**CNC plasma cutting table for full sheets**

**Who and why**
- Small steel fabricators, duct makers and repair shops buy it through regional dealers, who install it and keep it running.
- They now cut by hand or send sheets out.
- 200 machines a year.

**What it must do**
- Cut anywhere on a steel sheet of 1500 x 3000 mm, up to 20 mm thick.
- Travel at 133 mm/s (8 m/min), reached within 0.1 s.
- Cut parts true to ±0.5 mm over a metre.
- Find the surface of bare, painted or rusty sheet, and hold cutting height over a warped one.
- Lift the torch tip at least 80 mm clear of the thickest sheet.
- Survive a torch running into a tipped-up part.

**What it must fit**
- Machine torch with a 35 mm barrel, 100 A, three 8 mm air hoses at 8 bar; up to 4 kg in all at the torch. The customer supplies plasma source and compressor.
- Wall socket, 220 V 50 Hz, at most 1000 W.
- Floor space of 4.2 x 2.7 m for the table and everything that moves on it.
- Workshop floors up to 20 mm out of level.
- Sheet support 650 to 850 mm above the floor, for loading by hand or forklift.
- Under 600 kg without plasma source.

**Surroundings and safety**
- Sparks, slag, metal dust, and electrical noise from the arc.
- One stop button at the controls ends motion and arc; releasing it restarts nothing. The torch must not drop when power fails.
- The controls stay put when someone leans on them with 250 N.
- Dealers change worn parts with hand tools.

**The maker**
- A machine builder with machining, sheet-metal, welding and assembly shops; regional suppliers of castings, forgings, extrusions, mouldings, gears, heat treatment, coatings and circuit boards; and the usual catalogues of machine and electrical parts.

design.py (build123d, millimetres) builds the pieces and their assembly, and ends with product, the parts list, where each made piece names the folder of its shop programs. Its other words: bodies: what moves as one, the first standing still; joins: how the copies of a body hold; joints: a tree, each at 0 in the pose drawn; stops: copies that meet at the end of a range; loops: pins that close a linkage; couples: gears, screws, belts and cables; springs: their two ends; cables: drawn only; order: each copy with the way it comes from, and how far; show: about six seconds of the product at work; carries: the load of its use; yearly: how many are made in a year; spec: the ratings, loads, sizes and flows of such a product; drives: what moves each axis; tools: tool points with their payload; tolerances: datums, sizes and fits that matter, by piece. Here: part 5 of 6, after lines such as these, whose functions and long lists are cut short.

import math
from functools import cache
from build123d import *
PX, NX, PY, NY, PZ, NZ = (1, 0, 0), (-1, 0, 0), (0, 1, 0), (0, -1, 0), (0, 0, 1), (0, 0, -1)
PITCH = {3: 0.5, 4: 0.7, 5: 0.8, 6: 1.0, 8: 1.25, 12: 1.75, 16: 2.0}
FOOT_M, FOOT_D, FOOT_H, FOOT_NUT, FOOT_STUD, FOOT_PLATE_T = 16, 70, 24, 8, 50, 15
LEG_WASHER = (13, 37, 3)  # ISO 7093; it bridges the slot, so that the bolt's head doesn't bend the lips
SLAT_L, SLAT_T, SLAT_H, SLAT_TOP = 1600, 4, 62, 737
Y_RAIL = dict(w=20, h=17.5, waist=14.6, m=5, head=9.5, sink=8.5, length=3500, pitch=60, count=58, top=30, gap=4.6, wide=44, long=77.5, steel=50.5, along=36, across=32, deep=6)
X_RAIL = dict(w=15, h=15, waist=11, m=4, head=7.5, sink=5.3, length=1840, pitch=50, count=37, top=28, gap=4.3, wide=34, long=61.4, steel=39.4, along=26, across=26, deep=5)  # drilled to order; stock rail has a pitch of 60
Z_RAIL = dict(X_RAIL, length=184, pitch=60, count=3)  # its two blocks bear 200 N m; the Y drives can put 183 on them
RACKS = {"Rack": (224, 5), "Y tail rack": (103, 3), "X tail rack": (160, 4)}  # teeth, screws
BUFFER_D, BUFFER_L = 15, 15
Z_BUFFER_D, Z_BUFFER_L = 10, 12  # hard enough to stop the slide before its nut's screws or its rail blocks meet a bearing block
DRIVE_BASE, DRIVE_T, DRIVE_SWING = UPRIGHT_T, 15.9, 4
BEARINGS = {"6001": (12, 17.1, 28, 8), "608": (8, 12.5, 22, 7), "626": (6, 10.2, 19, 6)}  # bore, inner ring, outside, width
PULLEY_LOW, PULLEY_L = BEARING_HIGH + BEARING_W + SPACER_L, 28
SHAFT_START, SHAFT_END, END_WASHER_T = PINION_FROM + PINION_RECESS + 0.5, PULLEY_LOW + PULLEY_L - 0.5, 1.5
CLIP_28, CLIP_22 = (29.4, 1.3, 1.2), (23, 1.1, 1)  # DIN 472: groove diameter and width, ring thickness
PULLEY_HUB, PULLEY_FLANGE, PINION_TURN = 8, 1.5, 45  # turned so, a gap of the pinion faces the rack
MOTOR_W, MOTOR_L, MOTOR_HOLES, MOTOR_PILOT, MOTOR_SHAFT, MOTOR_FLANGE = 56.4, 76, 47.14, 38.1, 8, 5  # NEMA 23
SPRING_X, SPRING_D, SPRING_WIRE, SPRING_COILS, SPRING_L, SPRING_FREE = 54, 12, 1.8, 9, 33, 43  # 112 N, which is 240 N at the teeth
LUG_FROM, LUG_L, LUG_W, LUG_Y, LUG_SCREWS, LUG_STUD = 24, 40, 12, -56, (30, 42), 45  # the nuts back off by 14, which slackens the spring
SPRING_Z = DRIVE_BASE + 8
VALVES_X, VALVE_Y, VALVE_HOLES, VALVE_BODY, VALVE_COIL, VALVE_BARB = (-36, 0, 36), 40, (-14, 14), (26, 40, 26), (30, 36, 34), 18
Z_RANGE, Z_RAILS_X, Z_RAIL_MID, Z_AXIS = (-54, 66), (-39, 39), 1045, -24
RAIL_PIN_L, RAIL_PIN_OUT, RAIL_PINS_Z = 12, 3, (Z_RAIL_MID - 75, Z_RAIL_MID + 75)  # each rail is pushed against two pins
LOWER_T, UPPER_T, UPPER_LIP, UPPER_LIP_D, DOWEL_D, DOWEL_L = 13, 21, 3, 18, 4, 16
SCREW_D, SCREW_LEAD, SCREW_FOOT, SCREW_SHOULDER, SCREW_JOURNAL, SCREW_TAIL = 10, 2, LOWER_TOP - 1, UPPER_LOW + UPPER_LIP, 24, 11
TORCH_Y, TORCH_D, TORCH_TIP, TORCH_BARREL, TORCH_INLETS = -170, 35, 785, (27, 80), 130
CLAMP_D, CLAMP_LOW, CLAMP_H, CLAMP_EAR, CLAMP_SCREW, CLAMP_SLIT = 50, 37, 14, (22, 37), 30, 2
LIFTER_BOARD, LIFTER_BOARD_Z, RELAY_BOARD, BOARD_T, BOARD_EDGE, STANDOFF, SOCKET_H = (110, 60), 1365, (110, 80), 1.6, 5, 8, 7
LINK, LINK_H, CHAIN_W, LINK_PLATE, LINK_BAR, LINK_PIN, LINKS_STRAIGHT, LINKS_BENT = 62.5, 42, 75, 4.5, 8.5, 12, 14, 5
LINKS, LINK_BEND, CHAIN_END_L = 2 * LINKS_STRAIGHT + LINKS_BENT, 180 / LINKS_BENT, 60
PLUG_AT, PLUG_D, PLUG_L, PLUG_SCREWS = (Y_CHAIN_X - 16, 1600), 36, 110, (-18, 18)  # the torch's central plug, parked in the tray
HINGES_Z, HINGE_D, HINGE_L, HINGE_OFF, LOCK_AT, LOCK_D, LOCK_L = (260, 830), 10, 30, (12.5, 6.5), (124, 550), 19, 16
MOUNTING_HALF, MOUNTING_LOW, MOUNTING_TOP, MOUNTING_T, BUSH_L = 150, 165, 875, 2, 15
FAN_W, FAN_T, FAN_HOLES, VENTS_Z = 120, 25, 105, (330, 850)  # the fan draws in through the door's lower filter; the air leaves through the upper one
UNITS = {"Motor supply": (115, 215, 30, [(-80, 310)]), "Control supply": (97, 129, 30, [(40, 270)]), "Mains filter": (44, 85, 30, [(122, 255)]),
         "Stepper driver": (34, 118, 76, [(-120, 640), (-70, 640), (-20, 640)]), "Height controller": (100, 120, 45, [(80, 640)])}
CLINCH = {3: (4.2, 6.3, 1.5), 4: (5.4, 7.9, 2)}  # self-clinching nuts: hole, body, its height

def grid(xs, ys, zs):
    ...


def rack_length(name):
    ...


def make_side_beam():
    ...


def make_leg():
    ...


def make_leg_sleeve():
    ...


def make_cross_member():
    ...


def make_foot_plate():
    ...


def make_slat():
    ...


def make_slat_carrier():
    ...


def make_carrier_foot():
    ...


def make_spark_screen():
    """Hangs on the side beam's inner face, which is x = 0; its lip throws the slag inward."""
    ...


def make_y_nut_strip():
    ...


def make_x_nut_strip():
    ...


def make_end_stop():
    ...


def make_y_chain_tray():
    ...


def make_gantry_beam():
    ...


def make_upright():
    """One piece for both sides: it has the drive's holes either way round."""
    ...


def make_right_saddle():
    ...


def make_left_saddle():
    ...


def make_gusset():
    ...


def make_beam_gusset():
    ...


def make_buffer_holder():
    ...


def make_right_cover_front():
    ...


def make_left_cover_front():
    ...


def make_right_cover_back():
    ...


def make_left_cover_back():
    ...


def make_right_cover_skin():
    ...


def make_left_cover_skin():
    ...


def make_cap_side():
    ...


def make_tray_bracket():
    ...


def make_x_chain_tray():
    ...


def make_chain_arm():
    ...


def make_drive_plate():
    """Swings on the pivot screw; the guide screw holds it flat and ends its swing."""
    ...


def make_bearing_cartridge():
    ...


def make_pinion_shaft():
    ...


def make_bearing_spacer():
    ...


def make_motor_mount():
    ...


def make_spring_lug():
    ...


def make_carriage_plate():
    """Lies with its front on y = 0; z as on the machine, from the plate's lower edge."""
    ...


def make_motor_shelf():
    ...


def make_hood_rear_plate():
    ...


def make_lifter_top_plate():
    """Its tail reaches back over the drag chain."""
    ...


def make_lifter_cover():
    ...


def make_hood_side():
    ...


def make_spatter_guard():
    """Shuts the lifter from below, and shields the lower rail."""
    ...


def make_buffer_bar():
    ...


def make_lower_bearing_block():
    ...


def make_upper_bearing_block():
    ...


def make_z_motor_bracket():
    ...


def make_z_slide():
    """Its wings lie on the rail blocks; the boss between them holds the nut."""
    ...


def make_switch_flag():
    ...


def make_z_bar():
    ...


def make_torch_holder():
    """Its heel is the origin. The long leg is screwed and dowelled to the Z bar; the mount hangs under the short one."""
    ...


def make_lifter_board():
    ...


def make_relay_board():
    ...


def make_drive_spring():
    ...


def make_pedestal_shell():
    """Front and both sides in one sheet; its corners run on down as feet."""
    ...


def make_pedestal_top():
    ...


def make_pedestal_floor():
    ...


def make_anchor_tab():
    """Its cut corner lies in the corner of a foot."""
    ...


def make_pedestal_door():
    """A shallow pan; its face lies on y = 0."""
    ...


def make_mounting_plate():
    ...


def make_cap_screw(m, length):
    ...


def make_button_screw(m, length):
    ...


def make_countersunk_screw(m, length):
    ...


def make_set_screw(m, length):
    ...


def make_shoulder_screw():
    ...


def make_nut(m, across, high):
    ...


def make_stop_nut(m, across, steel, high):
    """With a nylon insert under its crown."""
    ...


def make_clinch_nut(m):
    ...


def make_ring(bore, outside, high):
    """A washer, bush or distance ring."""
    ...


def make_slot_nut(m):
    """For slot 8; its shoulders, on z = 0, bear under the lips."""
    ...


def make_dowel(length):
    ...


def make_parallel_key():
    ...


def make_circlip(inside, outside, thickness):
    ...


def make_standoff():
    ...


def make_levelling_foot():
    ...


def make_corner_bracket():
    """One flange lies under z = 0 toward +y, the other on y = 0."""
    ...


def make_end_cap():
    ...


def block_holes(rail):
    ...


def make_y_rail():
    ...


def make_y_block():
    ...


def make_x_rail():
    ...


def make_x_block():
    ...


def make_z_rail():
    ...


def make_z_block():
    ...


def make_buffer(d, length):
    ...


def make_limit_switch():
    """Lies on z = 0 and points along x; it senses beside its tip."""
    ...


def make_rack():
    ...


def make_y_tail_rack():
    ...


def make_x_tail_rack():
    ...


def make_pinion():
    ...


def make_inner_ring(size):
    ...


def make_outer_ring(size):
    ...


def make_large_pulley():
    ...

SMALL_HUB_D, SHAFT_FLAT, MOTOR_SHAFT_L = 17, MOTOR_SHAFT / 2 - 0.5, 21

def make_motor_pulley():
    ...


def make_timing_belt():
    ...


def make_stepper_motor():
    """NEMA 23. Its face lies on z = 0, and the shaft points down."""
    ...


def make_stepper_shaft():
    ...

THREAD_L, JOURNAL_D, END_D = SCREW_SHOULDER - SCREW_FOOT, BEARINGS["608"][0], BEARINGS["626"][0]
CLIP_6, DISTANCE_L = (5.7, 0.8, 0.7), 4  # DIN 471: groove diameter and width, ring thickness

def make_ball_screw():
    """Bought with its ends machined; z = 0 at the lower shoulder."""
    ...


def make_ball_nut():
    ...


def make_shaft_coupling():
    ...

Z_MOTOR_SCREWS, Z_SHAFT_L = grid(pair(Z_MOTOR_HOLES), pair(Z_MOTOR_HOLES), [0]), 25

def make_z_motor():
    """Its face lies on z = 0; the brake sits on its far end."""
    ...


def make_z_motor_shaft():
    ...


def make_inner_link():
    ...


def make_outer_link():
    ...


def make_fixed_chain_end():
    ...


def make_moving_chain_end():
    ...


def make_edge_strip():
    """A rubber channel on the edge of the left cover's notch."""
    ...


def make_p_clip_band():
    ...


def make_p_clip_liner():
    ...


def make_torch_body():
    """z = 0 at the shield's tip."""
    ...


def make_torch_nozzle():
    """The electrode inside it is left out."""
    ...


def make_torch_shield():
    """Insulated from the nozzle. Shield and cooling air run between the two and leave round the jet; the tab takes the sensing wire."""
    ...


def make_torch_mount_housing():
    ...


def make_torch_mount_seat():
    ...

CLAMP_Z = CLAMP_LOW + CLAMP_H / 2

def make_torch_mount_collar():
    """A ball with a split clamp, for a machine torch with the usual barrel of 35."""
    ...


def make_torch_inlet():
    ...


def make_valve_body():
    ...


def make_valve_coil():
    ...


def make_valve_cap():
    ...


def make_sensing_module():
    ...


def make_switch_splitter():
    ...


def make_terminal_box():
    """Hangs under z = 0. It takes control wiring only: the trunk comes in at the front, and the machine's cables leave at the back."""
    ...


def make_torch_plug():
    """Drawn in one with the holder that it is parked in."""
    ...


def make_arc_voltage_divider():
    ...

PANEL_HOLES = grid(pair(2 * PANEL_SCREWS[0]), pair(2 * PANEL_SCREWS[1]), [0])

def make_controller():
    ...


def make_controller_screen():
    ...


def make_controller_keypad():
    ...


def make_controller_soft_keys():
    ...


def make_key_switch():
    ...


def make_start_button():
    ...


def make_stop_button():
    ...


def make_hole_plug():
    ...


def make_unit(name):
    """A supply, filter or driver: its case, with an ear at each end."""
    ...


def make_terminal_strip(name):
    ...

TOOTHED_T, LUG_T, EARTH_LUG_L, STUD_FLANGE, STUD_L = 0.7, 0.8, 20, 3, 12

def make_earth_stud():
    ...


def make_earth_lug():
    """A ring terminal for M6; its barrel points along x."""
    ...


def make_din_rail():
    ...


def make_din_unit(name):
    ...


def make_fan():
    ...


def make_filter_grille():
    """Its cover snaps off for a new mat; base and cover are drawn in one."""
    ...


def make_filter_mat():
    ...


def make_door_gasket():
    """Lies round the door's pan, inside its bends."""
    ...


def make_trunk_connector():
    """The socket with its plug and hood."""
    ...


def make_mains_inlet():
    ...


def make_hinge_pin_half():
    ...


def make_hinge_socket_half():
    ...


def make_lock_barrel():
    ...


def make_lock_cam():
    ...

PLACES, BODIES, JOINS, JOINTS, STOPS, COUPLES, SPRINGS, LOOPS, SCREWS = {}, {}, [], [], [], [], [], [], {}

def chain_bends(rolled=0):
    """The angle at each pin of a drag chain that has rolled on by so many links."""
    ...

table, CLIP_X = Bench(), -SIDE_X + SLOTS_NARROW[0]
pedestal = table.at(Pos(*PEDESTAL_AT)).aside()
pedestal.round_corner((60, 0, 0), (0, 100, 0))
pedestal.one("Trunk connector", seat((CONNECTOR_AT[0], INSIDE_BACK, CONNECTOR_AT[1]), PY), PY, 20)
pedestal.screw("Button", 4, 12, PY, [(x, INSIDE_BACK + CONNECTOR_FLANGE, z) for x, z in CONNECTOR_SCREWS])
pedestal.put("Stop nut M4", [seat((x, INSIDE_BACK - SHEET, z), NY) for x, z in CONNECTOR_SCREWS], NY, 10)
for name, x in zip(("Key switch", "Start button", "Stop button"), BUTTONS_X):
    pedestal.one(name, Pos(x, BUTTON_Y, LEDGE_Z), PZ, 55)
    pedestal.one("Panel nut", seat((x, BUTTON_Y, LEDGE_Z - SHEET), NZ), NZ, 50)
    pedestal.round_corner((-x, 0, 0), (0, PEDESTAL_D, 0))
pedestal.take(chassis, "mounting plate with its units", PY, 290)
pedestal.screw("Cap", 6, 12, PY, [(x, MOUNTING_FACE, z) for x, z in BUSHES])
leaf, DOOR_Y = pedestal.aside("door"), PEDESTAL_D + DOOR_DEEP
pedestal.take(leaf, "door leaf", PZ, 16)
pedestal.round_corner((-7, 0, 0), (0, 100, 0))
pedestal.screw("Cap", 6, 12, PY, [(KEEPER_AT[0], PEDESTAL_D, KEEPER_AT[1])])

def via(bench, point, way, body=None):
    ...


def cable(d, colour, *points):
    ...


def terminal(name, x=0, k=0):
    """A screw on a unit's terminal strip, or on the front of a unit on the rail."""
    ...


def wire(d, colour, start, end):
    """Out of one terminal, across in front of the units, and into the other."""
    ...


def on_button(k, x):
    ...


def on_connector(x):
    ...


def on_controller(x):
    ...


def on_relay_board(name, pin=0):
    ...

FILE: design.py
for colour, x in (("red", -4), ("black", 4)):
    wire(2.5, colour, terminal("Control supply", x + 25), terminal("Terminal row", x))
    wire(2.5, colour, terminal("Terminal row", x + 34, 1), on_controller(x + 90))
    cable(2, colour, via(pedestal, *terminal("Terminal row", x + 30)), via(pedestal, (-20, 190, 430 + x), NX), via(pedestal, (-138 + x, 250, 380), NZ), via(pedestal, (-115, 262 + x, 220), PX),
          via(leaf, (-90, 280 + x, VENTS_Z[0] - 70), PZ), via(leaf, (-FAN_W / 2, 280 + x, VENTS_Z[0] - 40), PX))  # the fan, with a loop at the hinge
    for k in range(3):
        wire(2.5, colour, terminal("Motor supply", x + 8 + 16 * k), terminal("Stepper driver", x - 6, k))
for k in range(3):
    wire(6, "grey", terminal("Stepper driver", 9, k), on_connector(12 * k - 34))
    wire(4, "grey", on_controller(20 * k - 100), terminal("Stepper driver", 2, k))
wire(6, "grey", terminal("Height controller", 10), on_connector(4))
wire(4, "grey", terminal("Height controller", 20), on_connector(-3))  # arc voltage
wire(5, "grey", on_controller(40), terminal("Height controller", 30))
wire(6, "grey", on_controller(-20), on_relay_board("inputs"))
wire(6, "grey", on_relay_board("outputs"), on_connector(14))
wire(5, "grey", on_controller(10), on_connector(30))
for start, end in ((terminal("Terminal row", -20, 1), on_button(0, -4)), (on_button(0, 4), on_button(2, -7)), (on_button(2, -3), on_button(1, 6)), (on_button(1, -6), terminal("Contactor", 16, 1)),
                   (on_button(1, 2), terminal("Contactor", -16, 1)), (terminal("Contactor", -16), on_button(1, -2)),  # the first auxiliary contact holds the contactor in
                   (on_controller(60), terminal("Contactor", -20, 1)), (terminal("Contactor", -20), on_controller(66)),  # the second lies in the controller's stop input
                   (terminal("Contactor", 2.5), on_button(2, 3)), (on_button(2, 7), on_relay_board("supply", 1.75))):  # the third pole feeds the relay board
    wire(2, "red", start, end)
wire(2, "black", terminal("Contactor", 16), terminal("Terminal row", -20))
wire(2, "black", terminal("Terminal row", -10, 1), on_relay_board("supply", -1.75))


if __name__ == "__main__":
    assembly = Compound(children=[
        *[place * make_cross_member() for place in PLACES["Cross member"]],  # Cross member
        *[place * make_slot_nut(8) for place in PLACES["Slot nut M8"]],  # Slot nut M8
        *[place * make_leg() for place in PLACES["Leg"]],  # Leg
        *[place * make_leg_sleeve() for place in PLACES["Leg sleeve"]],  # Leg sleeve
        *[place * make_ring(*LEG_WASHER) for place in PLACES["Leg washer"]],  # Leg washer
        *[place * make_foot_plate() for place in PLACES["Foot plate"]],  # Foot plate
        *[place * make_levelling_foot() for place in PLACES["Levelling foot"]],  # Levelling foot
        *[place * make_nut(16, 24, 8) for place in PLACES["Lock nut M16"]],  # Lock nut M16
        *[place * make_slot_nut(6) for place in PLACES["Slot nut M6"]],  # Slot nut M6
        *[place * make_side_beam() for place in PLACES["Side beam"]],  # Side beam
        *[place * make_corner_bracket() for place in PLACES["Corner bracket"]],  # Corner bracket
        *[place * make_slot_nut(5) for place in PLACES["Slot nut M5"]],  # Slot nut M5
        *[place * make_rack() for place in PLACES["Rack"]],  # Rack
        *[place * make_y_tail_rack() for place in PLACES["Y tail rack"]],  # Y tail rack
        *[place * make_y_nut_strip() for place in PLACES["Y nut strip"]],  # Y nut strip
        *[place * make_y_rail() for place in PLACES["Y rail"]],  # Y rail
        *[place * make_y_block() for place in PLACES["Y block"]],  # Y block
        *[place * make_end_stop() for place in PLACES["End stop"]],  # End stop
        *[place * make_end_cap() for place in PLACES["End cap"]],  # End cap
        *[place * make_spark_screen() for place in PLACES["Spark screen"]],  # Spark screen
        *[place * make_slat_carrier() for place in PLACES["Slat carrier"]],  # Slat carrier
        *[place * make_carrier_foot() for place in PLACES["Carrier foot"]],  # Carrier foot
        *[place * make_slat() for place in PLACES["Slat"]],  # Slat
        *[place * make_upright() for place in PLACES["Upright"]],  # Upright
        *[place * make_buffer_holder() for place in PLACES["Buffer holder"]],  # Buffer holder
        *[place * make_buffer(BUFFER_D, BUFFER_L) for place in PLACES["Buffer"]],  # Buffer
        *[place * make_limit_switch() for place in PLACES["Limit switch"]],  # Limit switch
        *[place * make_gusset() for place in PLACES["Gusset"]],  # Gusset
        *[place * make_beam_gusset() for place in PLACES["Beam gusset"]],  # Beam gusset
        *[place * make_left_saddle() for place in PLACES["Left saddle"]],  # Left saddle
        *[place * make_bearing_cartridge() for place in PLACES["Bearing cartridge"]],  # Bearing cartridge
        *[place * make_inner_ring("6001") for place in PLACES["Bearing 6001 inner ring"]],  # Bearing 6001 inner ring
        *[place * make_outer_ring("6001") for place in PLACES["Bearing 6001 outer ring"]],  # Bearing 6001 outer ring
        *[place * make_bearing_spacer() for place in PLACES["Bearing spacer"]],  # Bearing spacer
        *[place * make_circlip(23, CLIP_28[0], CLIP_28[2]) for place in PLACES["Circlip 28"]],  # Circlip 28
        *[place * make_pinion_shaft() for place in PLACES["Pinion shaft"]],  # Pinion shaft
        *[place * make_parallel_key() for place in PLACES["Parallel key"]],  # Parallel key
        *[place * make_pinion() for place in PLACES["Pinion"]],  # Pinion
        *[place * make_ring(4.3, 16, END_WASHER_T) for place in PLACES["End washer"]],  # End washer
        *[place * make_drive_plate() for place in PLACES["Drive plate"]],  # Drive plate
        *[place * make_large_pulley() for place in PLACES["Large pulley"]],  # Large pulley
        *[place * make_motor_mount() for place in PLACES["Motor mount"]],  # Motor mount
        *[place * make_stepper_motor() for place in PLACES["Stepper motor"]],  # Stepper motor
        *[place * make_stepper_shaft() for place in PLACES["Stepper shaft"]],  # Stepper shaft
        *[place * make_motor_pulley() for place in PLACES["Motor pulley"]],  # Motor pulley
        *[place * make_timing_belt() for place in PLACES["Timing belt"]],  # Timing belt
        *[place * make_shoulder_screw() for place in PLACES["Shoulder screw, thread lock"]],  # Shoulder screw, thread lock
        *[place * make_drive_spring() for place in PLACES["Drive spring"]],  # Drive spring
        *[place * make_spring_lug() for place in PLACES["Spring lug"]],  # Spring lug
        *[place * make_nut(6, 10, 3) for place in PLACES["Lock nut M6"]],  # Lock nut M6
        *[place * make_ring(6.4, 12, 1.6) for place in PLACES["Washer M6"]],  # Washer M6
        *[place * make_right_saddle() for place in PLACES["Right saddle"]],  # Right saddle
        *[place * make_switch_splitter() for place in PLACES["Switch splitter"]],  # Switch splitter
        *[place * make_ring(6.4, 11, TOOTHED_T) for place in PLACES["Toothed lock washer"]],  # Toothed lock washer
        *[place * make_earth_lug() for place in PLACES["Earth lug"]],  # Earth lug
        *[place * make_gantry_beam() for place in PLACES["Gantry beam"]],  # Gantry beam
        *[place * make_x_tail_rack() for place in PLACES["X tail rack"]],  # X tail rack
        *[place * make_x_nut_strip() for place in PLACES["X nut strip"]],  # X nut strip
        *[place * make_x_rail() for place in PLACES["X rail"]],  # X rail
        *[place * make_x_block() for place in PLACES["X block"]],  # X block
        *[place * make_tray_bracket() for place in PLACES["Tray bracket"]],  # Tray bracket
        *[place * make_x_chain_tray() for place in PLACES["X chain tray"]],  # X chain tray
        *[place * make_stop_nut(4, 7, 3.2, 5) for place in PLACES["Stop nut M4"]],  # Stop nut M4
        *[place * make_carriage_plate() for place in PLACES["Carriage plate"]],  # Carriage plate
        *[place * make_dowel(DOWEL_L) for place in PLACES["Dowel"]],  # Dowel
        *[place * make_dowel(RAIL_PIN_L) for place in PLACES["Rail pin"]],  # Rail pin
        *[place * make_buffer_bar() for place in PLACES["Buffer bar"]],  # Buffer bar
        *[place * make_motor_shelf() for place in PLACES["Motor shelf"]],  # Motor shelf
        *[place * make_hood_rear_plate() for place in PLACES["Hood rear plate"]],  # Hood rear plate
        *[place * make_z_rail() for place in PLACES["Z rail"]],  # Z rail
        *[place * make_z_block() for place in PLACES["Z block"]],  # Z block
        *[place * make_z_slide() for place in PLACES["Z slide"]],  # Z slide
        *[place * make_switch_flag() for place in PLACES["Switch flag"]],  # Switch flag
        *[place * make_ball_screw() for place in PLACES["Ball screw"]],  # Ball screw
        *[place * make_ball_nut() for place in PLACES["Ball nut"]],  # Ball nut
        *[place * make_upper_bearing_block() for place in PLACES["Upper bearing block"]],  # Upper bearing block
        *[place * make_inner_ring("608") for place in PLACES["Bearing 608 inner ring"]],  # Bearing 608 inner ring
        *[place * make_outer_ring("608") for place in PLACES["Bearing 608 outer ring"]],  # Bearing 608 outer ring
        *[place * make_circlip(18, CLIP_22[0], CLIP_22[2]) for place in PLACES["Circlip 22"]],  # Circlip 22
        *[place * make_buffer(Z_BUFFER_D, Z_BUFFER_L) for place in PLACES["Z buffer"]],  # Z buffer
        *[place * make_ring(JOURNAL_D, 12, DISTANCE_L) for place in PLACES["Distance ring"]],  # Distance ring
        *[place * make_nut(8, 13, 4) for place in PLACES["Lock nut M8, thread lock"]],  # Lock nut M8, thread lock
        *[place * make_inner_ring("626") for place in PLACES["Bearing 626 inner ring"]],  # Bearing 626 inner ring
        *[place * make_outer_ring("626") for place in PLACES["Bearing 626 outer ring"]],  # Bearing 626 outer ring
        *[place * make_circlip(CLIP_6[0], 8.5, CLIP_6[2]) for place in PLACES["Circlip 6"]],  # Circlip 6
        *[place * make_lower_bearing_block() for place in PLACES["Lower bearing block"]],  # Lower bearing block
        *[place * make_shaft_coupling() for place in PLACES["Shaft coupling"]],  # Shaft coupling
        *[place * make_z_motor_bracket() for place in PLACES["Z motor bracket"]],  # Z motor bracket
        *[place * make_z_motor() for place in PLACES["Z motor"]],  # Z motor
        *[place * make_z_motor_shaft() for place in PLACES["Z motor shaft"]],  # Z motor shaft
        *[place * make_standoff() for place in PLACES["Standoff"]],  # Standoff
        *[place * make_lifter_board() for place in PLACES["Lifter board"]],  # Lifter board
        *[place * make_spatter_guard() for place in PLACES["Spatter guard"]],  # Spatter guard
        *[place * make_z_bar() for place in PLACES["Z bar"]],  # Z bar
        *[place * make_torch_holder() for place in PLACES["Torch holder"]],  # Torch holder
        *[place * make_torch_mount_housing() for place in PLACES["Torch mount housing"]],  # Torch mount housing
        *[place * make_torch_mount_seat() for place in PLACES["Torch mount seat"]],  # Torch mount seat
        *[place * make_torch_mount_collar() for place in PLACES["Torch mount collar"]],  # Torch mount collar
        *[place * make_lifter_top_plate() for place in PLACES["Lifter top plate"]],  # Lifter top plate
        *[place * make_valve_body() for place in PLACES["Valve body"]],  # Valve body
        *[place * make_valve_coil() for place in PLACES["Valve coil"]],  # Valve coil
        *[place * make_valve_cap() for place in PLACES["Valve cap"]],  # Valve cap
        *[place * make_lifter_cover() for place in PLACES["Lifter cover"]],  # Lifter cover
        *[place * make_hood_side() for place in PLACES["Hood side"]],  # Hood side
        *[place * make_left_cover_skin() for place in PLACES["Left cover skin"]],  # Left cover skin
        *[place * make_left_cover_front() for place in PLACES["Left cover front"]],  # Left cover front
        *[place * make_left_cover_back() for place in PLACES["Left cover back"]],  # Left cover back
        *[place * make_cap_side() for place in PLACES["Cap side"]],  # Cap side
        *[place * make_edge_strip() for place in PLACES["Edge strip"]],  # Edge strip
        *[place * make_right_cover_skin() for place in PLACES["Right cover skin"]],  # Right cover skin
        *[place * make_right_cover_front() for place in PLACES["Right cover front"]],  # Right cover front
        *[place * make_right_cover_back() for place in PLACES["Right cover back"]],  # Right cover back
        *[place * make_sensing_module() for place in PLACES["Sensing module"]],  # Sensing module
        *[place * make_torch_body() for place in PLACES["Torch body"]],  # Torch body
        *[place * make_torch_nozzle() for place in PLACES["Torch nozzle"]],  # Torch nozzle
        *[place * make_torch_shield() for place in PLACES["Torch shield"]],  # Torch shield
        *[place * make_torch_inlet() for place in PLACES["Torch inlet"]],  # Torch inlet
        *[place * make_fixed_chain_end() for place in PLACES["Fixed chain end"]],  # Fixed chain end
        *[place * make_inner_link() for place in PLACES["Inner link"]],  # Inner link
        *[place * make_outer_link() for place in PLACES["Outer link"]],  # Outer link
        *[place * make_moving_chain_end() for place in PLACES["Moving chain end"]],  # Moving chain end
        *[place * make_stop_nut(5, 8, 4.7, 6.2) for place in PLACES["Stop nut M5"]],  # Stop nut M5
        *[place * make_y_chain_tray() for place in PLACES["Y chain tray"]],  # Y chain tray
        *[place * make_terminal_box() for place in PLACES["Terminal box"]],  # Terminal box
        *[place * make_torch_plug() for place in PLACES["Torch plug"]],  # Torch plug
        *[place * make_arc_voltage_divider() for place in PLACES["Arc voltage divider"]],  # Arc voltage divider
        *[place * make_chain_arm() for place in PLACES["Chain arm"]],  # Chain arm
        *[place * make_p_clip_band() for place in PLACES["P-clip band"]],  # P-clip band
        *[place * make_p_clip_liner() for place in PLACES["P-clip liner"]],  # P-clip liner
        *[place * make_pedestal_shell() for place in PLACES["Pedestal shell"]],  # Pedestal shell
        *[place * make_pedestal_floor() for place in PLACES["Pedestal floor"]],  # Pedestal floor
        *[place * make_pedestal_top() for place in PLACES["Pedestal top"]],  # Pedestal top
        *[place * make_anchor_tab() for place in PLACES["Anchor tab"]],  # Anchor tab
        *[place * make_ring(6, 16, BUSH_L) for place in PLACES["Weld bush"]],  # Weld bush
        *[place * make_earth_stud() for place in PLACES["Earth stud"]],  # Earth stud
        *[place * make_hinge_pin_half() for place in PLACES["Hinge pin half"]],  # Hinge pin half
        *[place * make_hole_plug() for place in PLACES["Hole plug"]],  # Hole plug
        *[place * make_fan() for place in PLACES["Fan"]],  # Fan
        *[place * make_nut(6, 10, 5.2) for place in PLACES["Nut M6"]],  # Nut M6
        *[place * make_mains_inlet() for place in PLACES["Mains inlet"]],  # Mains inlet
        *[place * make_stop_nut(3, 5.5, 2.4, 4) for place in PLACES["Stop nut M3"]],  # Stop nut M3
        *[place * make_trunk_connector() for place in PLACES["Trunk connector"]],  # Trunk connector
        *[place * make_controller() for place in PLACES["Controller"]],  # Controller
        *[place * make_controller_screen() for place in PLACES["Controller screen"]],  # Controller screen
        *[place * make_controller_keypad() for place in PLACES["Controller keypad"]],  # Controller keypad
        *[place * make_controller_soft_keys() for place in PLACES["Controller soft keys"]],  # Controller soft keys
        *[place * make_key_switch() for place in PLACES["Key switch"]],  # Key switch
        *[place * make_nut(22, 26, 6) for place in PLACES["Panel nut"]],  # Panel nut
        *[place * make_start_button() for place in PLACES["Start button"]],  # Start button
        *[place * make_stop_button() for place in PLACES["Stop button"]],  # Stop button
        *[place * make_mounting_plate() for place in PLACES["Mounting plate"]],  # Mounting plate
        *[place * make_clinch_nut(4) for place in PLACES["Clinch nut M4"]],  # Clinch nut M4
        *[place * make_clinch_nut(3) for place in PLACES["Clinch nut M3"]],  # Clinch nut M3
        *[place * make_unit("Motor supply") for place in PLACES["Motor supply"]],  # Motor supply
        *[place * make_terminal_strip("Motor supply") for place in PLACES["Motor supply terminals"]],  # Motor supply terminals
        *[place * make_unit("Control supply") for place in PLACES["Control supply"]],  # Control supply
        *[place * make_terminal_strip("Control supply") for place in PLACES["Control supply terminals"]],  # Control supply terminals
        *[place * make_unit("Mains filter") for place in PLACES["Mains filter"]],  # Mains filter
        *[place * make_terminal_strip("Mains filter") for place in PLACES["Mains filter terminals"]],  # Mains filter terminals
        *[place * make_unit("Stepper driver") for place in PLACES["Stepper driver"]],  # Stepper driver
        *[place * make_terminal_strip("Stepper driver") for place in PLACES["Stepper driver terminals"]],  # Stepper driver terminals
        *[place * make_unit("Height controller") for place in PLACES["Height controller"]],  # Height controller
        *[place * make_terminal_strip("Height controller") for place in PLACES["Height controller terminals"]],  # Height controller terminals
        *[place * make_din_rail() for place in PLACES["DIN rail"]],  # DIN rail
        *[place * make_din_unit("Breaker") for place in PLACES["Breaker"]],  # Breaker
        *[place * make_din_unit("Contactor") for place in PLACES["Contactor"]],  # Contactor
        *[place * make_din_unit("Terminal row") for place in PLACES["Terminal row"]],  # Terminal row
        *[place * make_relay_board() for place in PLACES["Relay board"]],  # Relay board
        *[place * make_pedestal_door() for place in PLACES["Pedestal door"]],  # Pedestal door
        *[place * make_hinge_socket_half() for place in PLACES["Hinge socket half"]],  # Hinge socket half
        *[place * make_door_gasket() for place in PLACES["Door gasket"]],  # Door gasket
        *[place * make_filter_grille() for place in PLACES["Filter grille"]],  # Filter grille
        *[place * make_filter_mat() for place in PLACES["Filter mat"]],  # Filter mat
        *[place * make_lock_barrel() for place in PLACES["Lock barrel"]],  # Lock barrel
        *[place * make_nut(LOCK_D, 22, 3) for place in PLACES["Lock nut M19"]],  # Lock nut M19
        *[place * make_lock_cam() for place in PLACES["Lock cam"]],  # Lock cam
        *[place * make_button_screw(4, 6) for place in PLACES["Button screw M4x6, thread lock"]],  # Button screw M4x6, thread lock
        *[place * make_button_screw(4, 8) for place in PLACES["Button screw M4x8, thread lock"]],  # Button screw M4x8, thread lock
        *[place * make_button_screw(4, 10) for place in PLACES["Button screw M4x10, thread lock"]],  # Button screw M4x10, thread lock
        *[place * make_button_screw(4, 12) for place in PLACES["Button screw M4x12, thread lock"]],  # Button screw M4x12, thread lock
        *[place * make_button_screw(4, 12) for place in PLACES["Button screw M4x12"]],  # Button screw M4x12
        *[place * make_button_screw(4, 40) for place in PLACES["Button screw M4x40"]],  # Button screw M4x40
        *[place * make_button_screw(5, 10) for place in PLACES["Button screw M5x10, thread lock"]],  # Button screw M5x10, thread lock
        *[place * make_button_screw(5, 12) for place in PLACES["Button screw M5x12, thread lock"]],  # Button screw M5x12, thread lock
        *[place * make_button_screw(5, 20) for place in PLACES["Button screw M5x20, thread lock"]],  # Button screw M5x20, thread lock
        *[place * make_cap_screw(3, 6) for place in PLACES["Cap screw M3x6"]],  # Cap screw M3x6
        *[place * make_cap_screw(3, 10) for place in PLACES["Cap screw M3x10"]],  # Cap screw M3x10
        *[place * make_cap_screw(3, 16) for place in PLACES["Cap screw M3x16"]],  # Cap screw M3x16
        *[place * make_cap_screw(4, 8) for place in PLACES["Cap screw M4x8"]],  # Cap screw M4x8
        *[place * make_cap_screw(4, 10) for place in PLACES["Cap screw M4x10"]],  # Cap screw M4x10
        *[place * make_cap_screw(4, 12) for place in PLACES["Cap screw M4x12"]],  # Cap screw M4x12
        *[place * make_cap_screw(4, 16) for place in PLACES["Cap screw M4x16"]],  # Cap screw M4x16
        *[place * make_cap_screw(4, 20) for place in PLACES["Cap screw M4x20"]],  # Cap screw M4x20
        *[place * make_cap_screw(4, 30) for place in PLACES["Cap screw M4x30"]],  # Cap screw M4x30
        *[place * make_cap_screw(5, 20) for place in PLACES["Cap screw M5x20"]],  # Cap screw M5x20
        *[place * make_cap_screw(5, 25) for place in PLACES["Cap screw M5x25"]],  # Cap screw M5x25
        *[place * make_cap_screw(5, 30) for place in PLACES["Cap screw M5x30"]],  # Cap screw M5x30
        *[place * make_cap_screw(5, 50) for place in PLACES["Cap screw M5x50"]],  # Cap screw M5x50
        *[place * make_cap_screw(5, 55) for place in PLACES["Cap screw M5x55"]],  # Cap screw M5x55

        *[place * make_cap_screw(6, 12) for place in PLACES["Earth screw"]],  # Earth screw
        *[place * make_cap_screw(6, 12) for place in PLACES["Cap screw M6x12"]],  # Cap screw M6x12
        *[place * make_cap_screw(6, 16) for place in PLACES["Cap screw M6x16, thread lock"]],  # Cap screw M6x16, thread lock
        *[place * make_cap_screw(6, 20) for place in PLACES["Cap screw M6x20"]],  # Cap screw M6x20
        *[place * make_cap_screw(6, 25) for place in PLACES["Cap screw M6x25"]],  # Cap screw M6x25
        *[place * make_cap_screw(6, 30) for place in PLACES["Cap screw M6x30"]],  # Cap screw M6x30
        *[place * make_cap_screw(6, 50) for place in PLACES["Cap screw M6x50"]],  # Cap screw M6x50
        *[place * make_cap_screw(8, 16) for place in PLACES["Cap screw M8x16"]],  # Cap screw M8x16
        *[place * make_cap_screw(8, 25) for place in PLACES["Cap screw M8x25"]],  # Cap screw M8x25
        *[place * make_cap_screw(12, 110) for place in PLACES["Cap screw M12x110"]],  # Cap screw M12x110
        *[place * make_countersunk_screw(4, 12) for place in PLACES["Countersunk screw M4x12"]],  # Countersunk screw M4x12
        *[place * make_countersunk_screw(4, 16) for place in PLACES["Countersunk screw M4x16"]],  # Countersunk screw M4x16
        *[place * make_countersunk_screw(5, 20) for place in PLACES["Countersunk screw M5x20"]],  # Countersunk screw M5x20
        *[place * make_countersunk_screw(5, 30) for place in PLACES["Countersunk screw M5x30"]],  # Countersunk screw M5x30
        *[place * make_countersunk_screw(6, 30) for place in PLACES["Countersunk screw M6x30"]],  # Countersunk screw M6x30
        *[place * make_countersunk_screw(8, 30) for place in PLACES["Countersunk screw M8x30"]],  # Countersunk screw M8x30
        *[place * make_countersunk_screw(12, 35) for place in PLACES["Countersunk screw M12x35"]],  # Countersunk screw M12x35
        *[place * make_set_screw(4, 5) for place in PLACES["Set screw M4x5, thread lock"]],  # Set screw M4x5, thread lock
        *[place * make_set_screw(6, LUG_STUD) for place in PLACES["Set screw M6x45, thread lock"]],  # Set screw M6x45, thread lock
    ])


# ---------------------------------------------------------------- the product

def threads(m, normal, points, length, male=False, pitch=None):
    """Threads that run from points on a face into the piece, or out of it if they are male."""
    run = Vector(normal) * (length if male else -length)
    return [{"male": male, "d": m, "pitch": pitch or PITCH[m], "from": list(p), "to": list(Vector(p) + run)} for p in points]


def bought(name, material, finish, grams, *tapped_holes, **more):
    return {"bought": name, "material": material, "finish": finish, "grams": grams, **({"threads": sum(tapped_holes, [])} if tapped_holes else {}), **more}


def made(material, finish, *names):
    return {name: {"folder": name.lower().replace(" ", "_"), "material": material, "finish": finish} for name in names}


def cased(name, title, material, finish, grams):
    return {name: bought(title, material, finish, grams), f"{name} terminals": bought(title, "PA6", "green plastic", UNITS[name][0] // 6)}


def guide(name, rail, title, rail_grams, block_grams):
    return {f"{name} rail": bought(title, "bearing steel", "ground steel", rail_grams),
            f"{name} block": bought(title, "bearing steel", "ground steel", block_grams, threads(rail["m"], PZ, block_holes(rail), rail["deep"]))}


def dowel_holes(points, face):
    return {"general": "ISO 2768-mK", "datums": [face, points[0]], "features": [{"at": p, "size": "H7", "position": 0.03} for p in points]}


ORIGIN = [(0, 0, 0)]
STANDARD = {"Cap": ("ISO4762", "blackened steel"), "Button": ("ISO7380", "zinc steel"), "Countersunk": ("ISO10642", "blackened steel"), "Set": ("ISO4026", "blackened steel")}
PROFILE, ALUMINIUM, STEEL, SHEET_STEEL = "aluminium 6063-T6", "aluminium 6061-T6", "mild steel S235", "steel DC01"
SILVER, YELLOW, RED, BLACK = "#b4b4ba paint", "#e09a0a paint", "#a01418 paint", "black plastic"
STEPPER, Z_MOTOR = "NEMA 23 stepper motor, 56 x 76, D shaft 8, 1.9 N m, 2.8 A", "DC motor 24 V 30 W, 1500 rpm, 0.19 N m, with holding brake 0.2 N m"
BALL_SCREW, DRAG_CHAIN = "ball screw and nut 10 x 2, thread 194 long, ends machined", "drag chain 25 x 57, R100, 33 links with dividers, end brackets with tie combs"
TORCH, VALVE, CONTROLLER = "plasma machine torch, barrel 35, 100 A, with ohmic shield", "solenoid valve 2/2, 24 V 5 W, 10 bar, for 8 mm hose", "CNC cutting controller 24 V 15 W, 7 inch screen, USB"
RACK_SET = "rack and pinion set, module 1.5, rack 20 x 20 in butted lengths, pinion 20 teeth, greased"
TORCH_MOUNT, FILTER = "anti-collision torch mount 86, clamp 35, sprung, gives at 50 N, with switch 24 V NC", "fan filter 120 with snap-on cover and G3 mat"
HINGE, LOCK, P_CLIP = "weld-on lift-off hinge 10 x 60", "cam lock 19 x 16, cam 35", "P-clip 18 mm, band 15 wide, rubber-lined steel, M6"

PIECES = {
    **made(PROFILE, "aluminium", "Side beam", "Leg", "Cross member", "Gantry beam", "Y chain tray", "X chain tray"),
    **made(STEEL, RED, "Slat", "Slat carrier", "Carrier foot"),
    **made(STEEL, "zinc steel", "Foot plate", "End stop", "Tray bracket", "Chain arm", "Bearing spacer", "Switch flag", "Leg sleeve"),
    **made("structural steel S355", "zinc steel", "Z bar"),
    **made(STEEL, YELLOW, "Anchor tab"),
    **made(STEEL, "bright steel", "Y nut strip", "X nut strip"),
    **made("steel C45", "ground steel", "Pinion shaft"),
    **made(ALUMINIUM, "#1c1c1e anodised aluminium", "Upright", "Left saddle", "Right saddle", "Gusset", "Beam gusset", "Buffer holder"),
    **made(ALUMINIUM, "aluminium", "Drive plate", "Bearing cartridge", "Motor mount", "Spring lug", "Carriage plate", "Motor shelf", "Hood rear plate", "Lifter top plate", "Buffer bar",
           "Lower bearing block", "Upper bearing block", "Z motor bracket", "Z slide", "Torch holder"),
    **made(SHEET_STEEL, SILVER, *[f"{side} cover {part}" for side in ("Left", "Right") for part in ("front", "back", "skin")], "Cap side", "Lifter cover", "Hood side", "Spatter guard"),
    **made(SHEET_STEEL, YELLOW, "Pedestal shell", "Pedestal top", "Pedestal floor", "Pedestal door"),
    **made("galvanised steel DX51D", "zinc steel", "Mounting plate", "Spark screen"),
    **made("spring steel", "bright steel", "Drive spring"),
    **made("FR4", "green plastic", "Lifter board", "Relay board"),

    **{name: {"bought": f"{STANDARD[kind][0]} M{m}x{length}", "finish": STANDARD[kind][1]} for name, (kind, m, length) in SCREWS.items()},
    **{f"Stop nut M{m}": {"bought": f"ISO10511 M{m}"} for m in (3, 4, 5)},
    **{f"Clinch nut M{m}": {"bought": f"CLINCH M{m}"} for m in CLINCH},
    **{f"Slot nut M{m}": bought(f"T-slot nut for profile, slot 8, M{m}, steel", "mild steel", "zinc steel", 13, threads(m, PZ, [(0, 0, 1.2)], 7.6)) for m in (5, 6, 8)},
    **{f"Bearing {size} {ring} ring": {"bought": f"BEARING {size}"} for size in BEARINGS for ring in ("inner", "outer")},
    "Lock nut M16": {"bought": "ISO4035 M16"},
    "Nut M6": {"bought": "ISO4032 M6"},
    "Lock nut M6": {"bought": "ISO4035 M6"},
    "Lock nut M8, thread lock": {"bought": "ISO4035 M8x1"},
    "Washer M6": {"bought": "ISO7089 M6"},
    "Dowel": {"bought": f"ISO2338 {DOWEL_D}x{DOWEL_L}"},
    "Rail pin": {"bought": f"ISO2338 {DOWEL_D}x{RAIL_PIN_L}"},
    "Leg washer": bought("penny washer M12, 37 x 3", "steel", "zinc steel", 22),
    "End washer": bought("penny washer M4, 16 x 1.5", "steel", "zinc steel", 2.2),
    "Distance ring": bought("distance ring 8 x 12 x 4", "steel", "bright steel", 2),
    "Shoulder screw, thread lock": bought("shoulder screw ISO 7379, 8 x 16, M6", "alloy steel", "blackened steel", 14, threads(6, NZ, ORIGIN, 11, male=True)),
    "Parallel key": bought("parallel key DIN6885 A 4 x 4 x 14, steel C45", "steel C45", "bright steel", 1.65),
    "Circlip 28": bought("bore circlip DIN 472 28 x 1.2", "spring steel", "blackened steel", 1.8),
    "Circlip 22": bought("bore circlip DIN 472 22 x 1", "spring steel", "blackened steel", 1),
    "Circlip 6": bought("shaft circlip DIN 471 6 x 0.7", "spring steel", "blackened steel", 0.15),
    "Standoff": bought("male-female hexagon standoff M3 x 8 + 6, brass", "brass", "brass", 1.7, threads(3, NZ, ORIGIN, 6, male=True), threads(3, PZ, [(0, 0, STANDOFF)], STANDOFF - 1.5)),

    "Levelling foot": bought("levelling foot M16 x 50, base 70, 800 kg", "steel", "zinc steel", 400, threads(FOOT_M, PZ, [(0, 0, FOOT_H)], FOOT_STUD, male=True)),
    "Corner bracket": bought("corner bracket 80 x 80 for profile, slot 8", "die-cast aluminium", "aluminium", 250),
    "End cap": bought("end cap for profile 80 x 160, with ribbed pegs", "PA6", "#b9b6b4 plastic", 45),
    **guide("Y", Y_RAIL, "profile rail 20, 3500 long, with two carriages", 8000, 300),
    **guide("X", X_RAIL, "profile rail 15, 1840 long, drilled to order at a pitch of 50, with two carriages", 2700, 180),
    **guide("Z", Z_RAIL, "profile rail 15, 184 long, with a carriage", 270, 180),
    "Buffer": bought("rubber buffer 15 x 15, stud M4", "rubber", "black rubber", 5, threads(4, NZ, ORIGIN, 10, male=True)),
    "Z buffer": bought("polyurethane rubber buffer 10 x 12, 95 Shore A, stud M4", "rubber", "black rubber", 2.4, threads(4, NZ, ORIGIN, 10, male=True)),
    "Limit switch": bought("inductive proximity switch 8 x 8 x 40, 24 V, NC, range 2.5", "brass", "nickel", 12),

    "Stepper motor": bought(STEPPER, "laminated steel", "black paint", 1035),
    "Stepper shaft": bought(STEPPER, "stainless steel 303", "ground steel", 16),
    **{name: bought(RACK_SET, "steel C45", "grey steel", round(2.86 * rack_length(name))) for name in RACKS},
    "Pinion": bought(RACK_SET, "steel C45, hardened", "blackened steel", 84),
    "Large pulley": bought("timing pulley HTD 5M, 48 teeth, 15 mm belt, bore 12, keyway", "aluminium 6061", "aluminium", 238),
    "Motor pulley": bought("timing pulley HTD 5M, 16 teeth, 15 mm belt, bore 8", "aluminium 6061", "aluminium", 23,
                           threads(4, PX, [(SMALL_HUB_D / 2, 0, PULLEY_L - PULLEY_HUB / 2)], (SMALL_HUB_D - MOTOR_SHAFT) / 2)),
    "Timing belt": bought("timing belt round-tooth 5 mm, 15 wide, endless, 350 long, 70 teeth", "rubber", "black rubber", 18),
    "Ball screw": bought(BALL_SCREW, "bearing steel", "bright steel", 130, threads(JOURNAL_D, NZ, [(0, 0, THREAD_L + SCREW_JOURNAL)], 9, male=True, pitch=1)),
    "Ball nut": bought(BALL_SCREW, "bearing steel", "grey steel", 49),
    "Shaft coupling": bought("flexible clamp coupling 19 x 25, bores 6", "aluminium", "aluminium", 16),
    "Z motor": bought(Z_MOTOR, "steel", "black paint", 720, threads(4, NZ, Z_MOTOR_SCREWS, 6)),
    "Z motor shaft": bought(Z_MOTOR, "steel", "ground steel", 10),

    "Inner link": bought(DRAG_CHAIN, "PA6-GF30", BLACK, 70),
    "Outer link": bought(DRAG_CHAIN, "PA6-GF30", BLACK, 70),
    "Fixed chain end": bought(DRAG_CHAIN, "PA6-GF30", BLACK, 66),
    "Moving chain end": bought(DRAG_CHAIN, "PA6-GF30", BLACK, 89),
    "Edge strip": bought("edge protection channel, EPDM, for sheet 1.5, 190 long", "rubber EPDM", "black rubber", 5),
    "P-clip band": bought(P_CLIP, "zinc steel", "zinc steel", 12.4),
    "P-clip liner": bought(P_CLIP, "rubber", "black rubber", 2.5),

    "Torch body": bought(TORCH, "brass and epoxy", "chrome", 330),
    "Torch nozzle": bought(TORCH, "copper", "copper", 19),
    "Torch shield": bought(TORCH, "copper", "copper", 21),
    "Torch inlet": bought(TORCH, "brass", "brass", 16),
    "Torch mount housing": bought(TORCH_MOUNT, "aluminium", "aluminium", 260),
    "Torch mount seat": bought(TORCH_MOUNT, "steel", "ground steel", 98),
    "Torch mount collar": bought(TORCH_MOUNT, "aluminium", "aluminium", 105, threads(5, PX, [(-CLAMP_SLIT / 2, -CLAMP_SCREW, CLAMP_Z)], (CLAMP_EAR[0] - CLAMP_SLIT) / 2)),
    "Torch plug": bought("central plug for a plasma torch, 100 A, with air and control pins, in a parking holder", "PA6", BLACK, 240, threads(5, NZ, grid([0], PLUG_SCREWS, [0]), 8)),
    "Arc voltage divider": bought("isolated arc voltage divider 100:1, 400 V, with HF filter and terminals for arc OK and torch start", "die-cast aluminium", "grey paint", 260),
    "Valve body": bought(VALVE, "brass", "brass", 170, threads(4, NZ, grid([0], VALVE_HOLES, [0]), 9), threads(10, PZ, [(0, 0, VALVE_BODY[2])], 8, pitch=1)),
    "Valve coil": bought(VALVE, "copper in epoxy", "#b8bcc0 plastic", 110),
    "Valve cap": bought(VALVE, "steel", "zinc steel", 45, threads(10, NZ, [(0, 0, -VALVE_COIL[2])], 6, male=True, pitch=1)),
    "Sensing module": bought("ohmic sheet sensing module 24 V, isolated, with probe and work terminals", "PA6", BLACK, 45),
    "Switch splitter": bought("sensor splitter box, 4 ports, 24 V", "PBT", "grey plastic", 70),
    "Terminal box": bought("terminal box 80 x 250 x 100 with 42 terminals, seven M16 glands, one M20 and one M32", "die-cast aluminium", "grey paint", 1500),

    "Controller": bought(CONTROLLER, "steel", "black paint", 1700, threads(4, NZ, PANEL_HOLES, 7.5)),
    "Controller screen": bought(CONTROLLER, "glass", "#2c3034 plastic", 35),
    "Controller keypad": bought(CONTROLLER, "PET", "#85878a plastic", 10),
    "Controller soft keys": bought(CONTROLLER, "PET", "#85878a plastic", 3),
    **{name: bought(title, "PA6", finish, 50, threads(22, NZ, ORIGIN, 14, male=True, pitch=1.5)) for name, title, finish in (
        ("Key switch", "panel key switch 22 mm, 2 positions, 1 NO", BLACK), ("Start button", "industrial push button 22 mm, flush, 1 NO", BLACK),
        ("Stop button", "low mushroom emergency stop, for a 22 mm hole, head 40, 2 NC", "red plastic"))},
    "Panel nut": bought("panel nut M22 x 1.5", "PA6", "grey plastic", 2, threads(22, NZ, ORIGIN, 6, pitch=1.5)),
    "Hole plug": bought("hole plug 60 mm, flat head, panel 1.5", "PA66", "#e09a0a plastic", 5.5),
    "Weld bush": bought("weld bush M6, 16 x 15", "mild steel S235", YELLOW, 20, threads(6, NZ, ORIGIN, BUSH_L)),
    **cased("Motor supply", "enclosed power supply 220 V to 48 V 7.3 A, 350 W", "aluminium", "aluminium", 740),
    **cased("Control supply", "enclosed power supply 220 V to 24 V 4.5 A, 100 W", "aluminium", "aluminium", 320),
    **cased("Mains filter", "mains filter 250 V 6 A", "steel", "zinc steel", 170),
    **cased("Stepper driver", "stepper driver 20 to 50 V, 4.2 A peak", "aluminium", "black paint", 270),
    **cased("Height controller", "arc voltage height controller 24 V, motor output 3 A with current limit", "steel", "grey paint", 530),
    "Earth stud": bought("earth weld stud M6 x 12, flange 14", "mild steel S235", "copper", 6.2, threads(6, PZ, [(0, 0, STUD_FLANGE)], STUD_L, male=True)),
    "Earth lug": bought("ring terminal M6, 2.5 mm2", "copper", "zinc steel", 1.6),
    "Toothed lock washer": bought("toothed lock washer DIN 6797 M6", "spring steel", "zinc steel", 0.3),
    "DIN rail": bought("top-hat rail 35 x 7.5, 280 long", "mild steel", "zinc steel", 100),
    "Breaker": bought("circuit breaker 2 poles, C6, with clip for top-hat rail", "PA6", "white plastic", 220),
    "Contactor": bought("contactor 9 A, 3 poles and 2 NO auxiliaries, coil 24 V, with clip for top-hat rail", "PA6", "grey plastic", 350),
    "Terminal row": bought("20 terminal blocks 2.5 mm2, with clip for top-hat rail", "PA6", "grey plastic", 190),
    "Fan": bought("axial fan 120 x 120 x 25, 24 V 3 W", "PBT", BLACK, 160),
    "Filter grille": bought(FILTER, "ABS", BLACK, 70),
    "Filter mat": bought(FILTER, "polyester felt", "grey felt", 3),
    "Door gasket": bought("self-adhesive gasket strip, soft PU foam, 10 x 20, 2250 long", "foam", "black foam", 25),
    "Trunk connector": bought("heavy-duty connector, 42 poles, 10 A, socket with plug and hood", "die-cast aluminium", "grey paint", 420),
    "Mains inlet": bought("mains inlet socket IEC C14, 250 V 10 A", "PA6", BLACK, 12),
    "Hinge pin half": bought(HINGE, "mild steel S235", YELLOW, 24),
    "Hinge socket half": bought(HINGE, "mild steel S235", YELLOW, 14),
    "Lock barrel": bought(LOCK, "zinc die-cast", "chrome", 18, threads(LOCK_D, NZ, ORIGIN, LOCK_L, male=True, pitch=1)),
    "Lock cam": bought(LOCK, "zinc die-cast", "zinc steel", 23),
    "Lock nut M19": bought("panel nut M19 x 1", "steel", "zinc steel", 3, threads(LOCK_D, NZ, ORIGIN, 3, pitch=1)),
}
PIECES["Spring lug"]["threads"] = threads(6, NY, [(SPRING_X, -LUG_W / 2, SPRING_Z - DRIVE_BASE)], LUG_W)


def pose(x, y, z):
    rolled = {f"{name} chain link {k + 1}": chain_bends(n)[k] - chain_bends()[k] for name, n in (("X", x), ("Y", y)) for k in range(1, LINKS - 5)}
    return {"X": 2 * LINK * x, "Y": 2 * LINK * y, "Z": z, **rolled}


CUTTING, CLEAR = SLAT_TOP + 6 - TORCH_TIP, Z_RANGE[1] - 26
RAPID = [(-min(k, 2), -k) for k in range(1, 6)]
CUT = [(x, -5) for x in range(-1, 7)] + [(6, y) for y in range(-4, -1)] + [(6 - k, k - 2) for k in (1, 2)] + [(x, 0) for x in range(3, -3, -1)] + [(-2, y) for y in range(-1, -6, -1)]
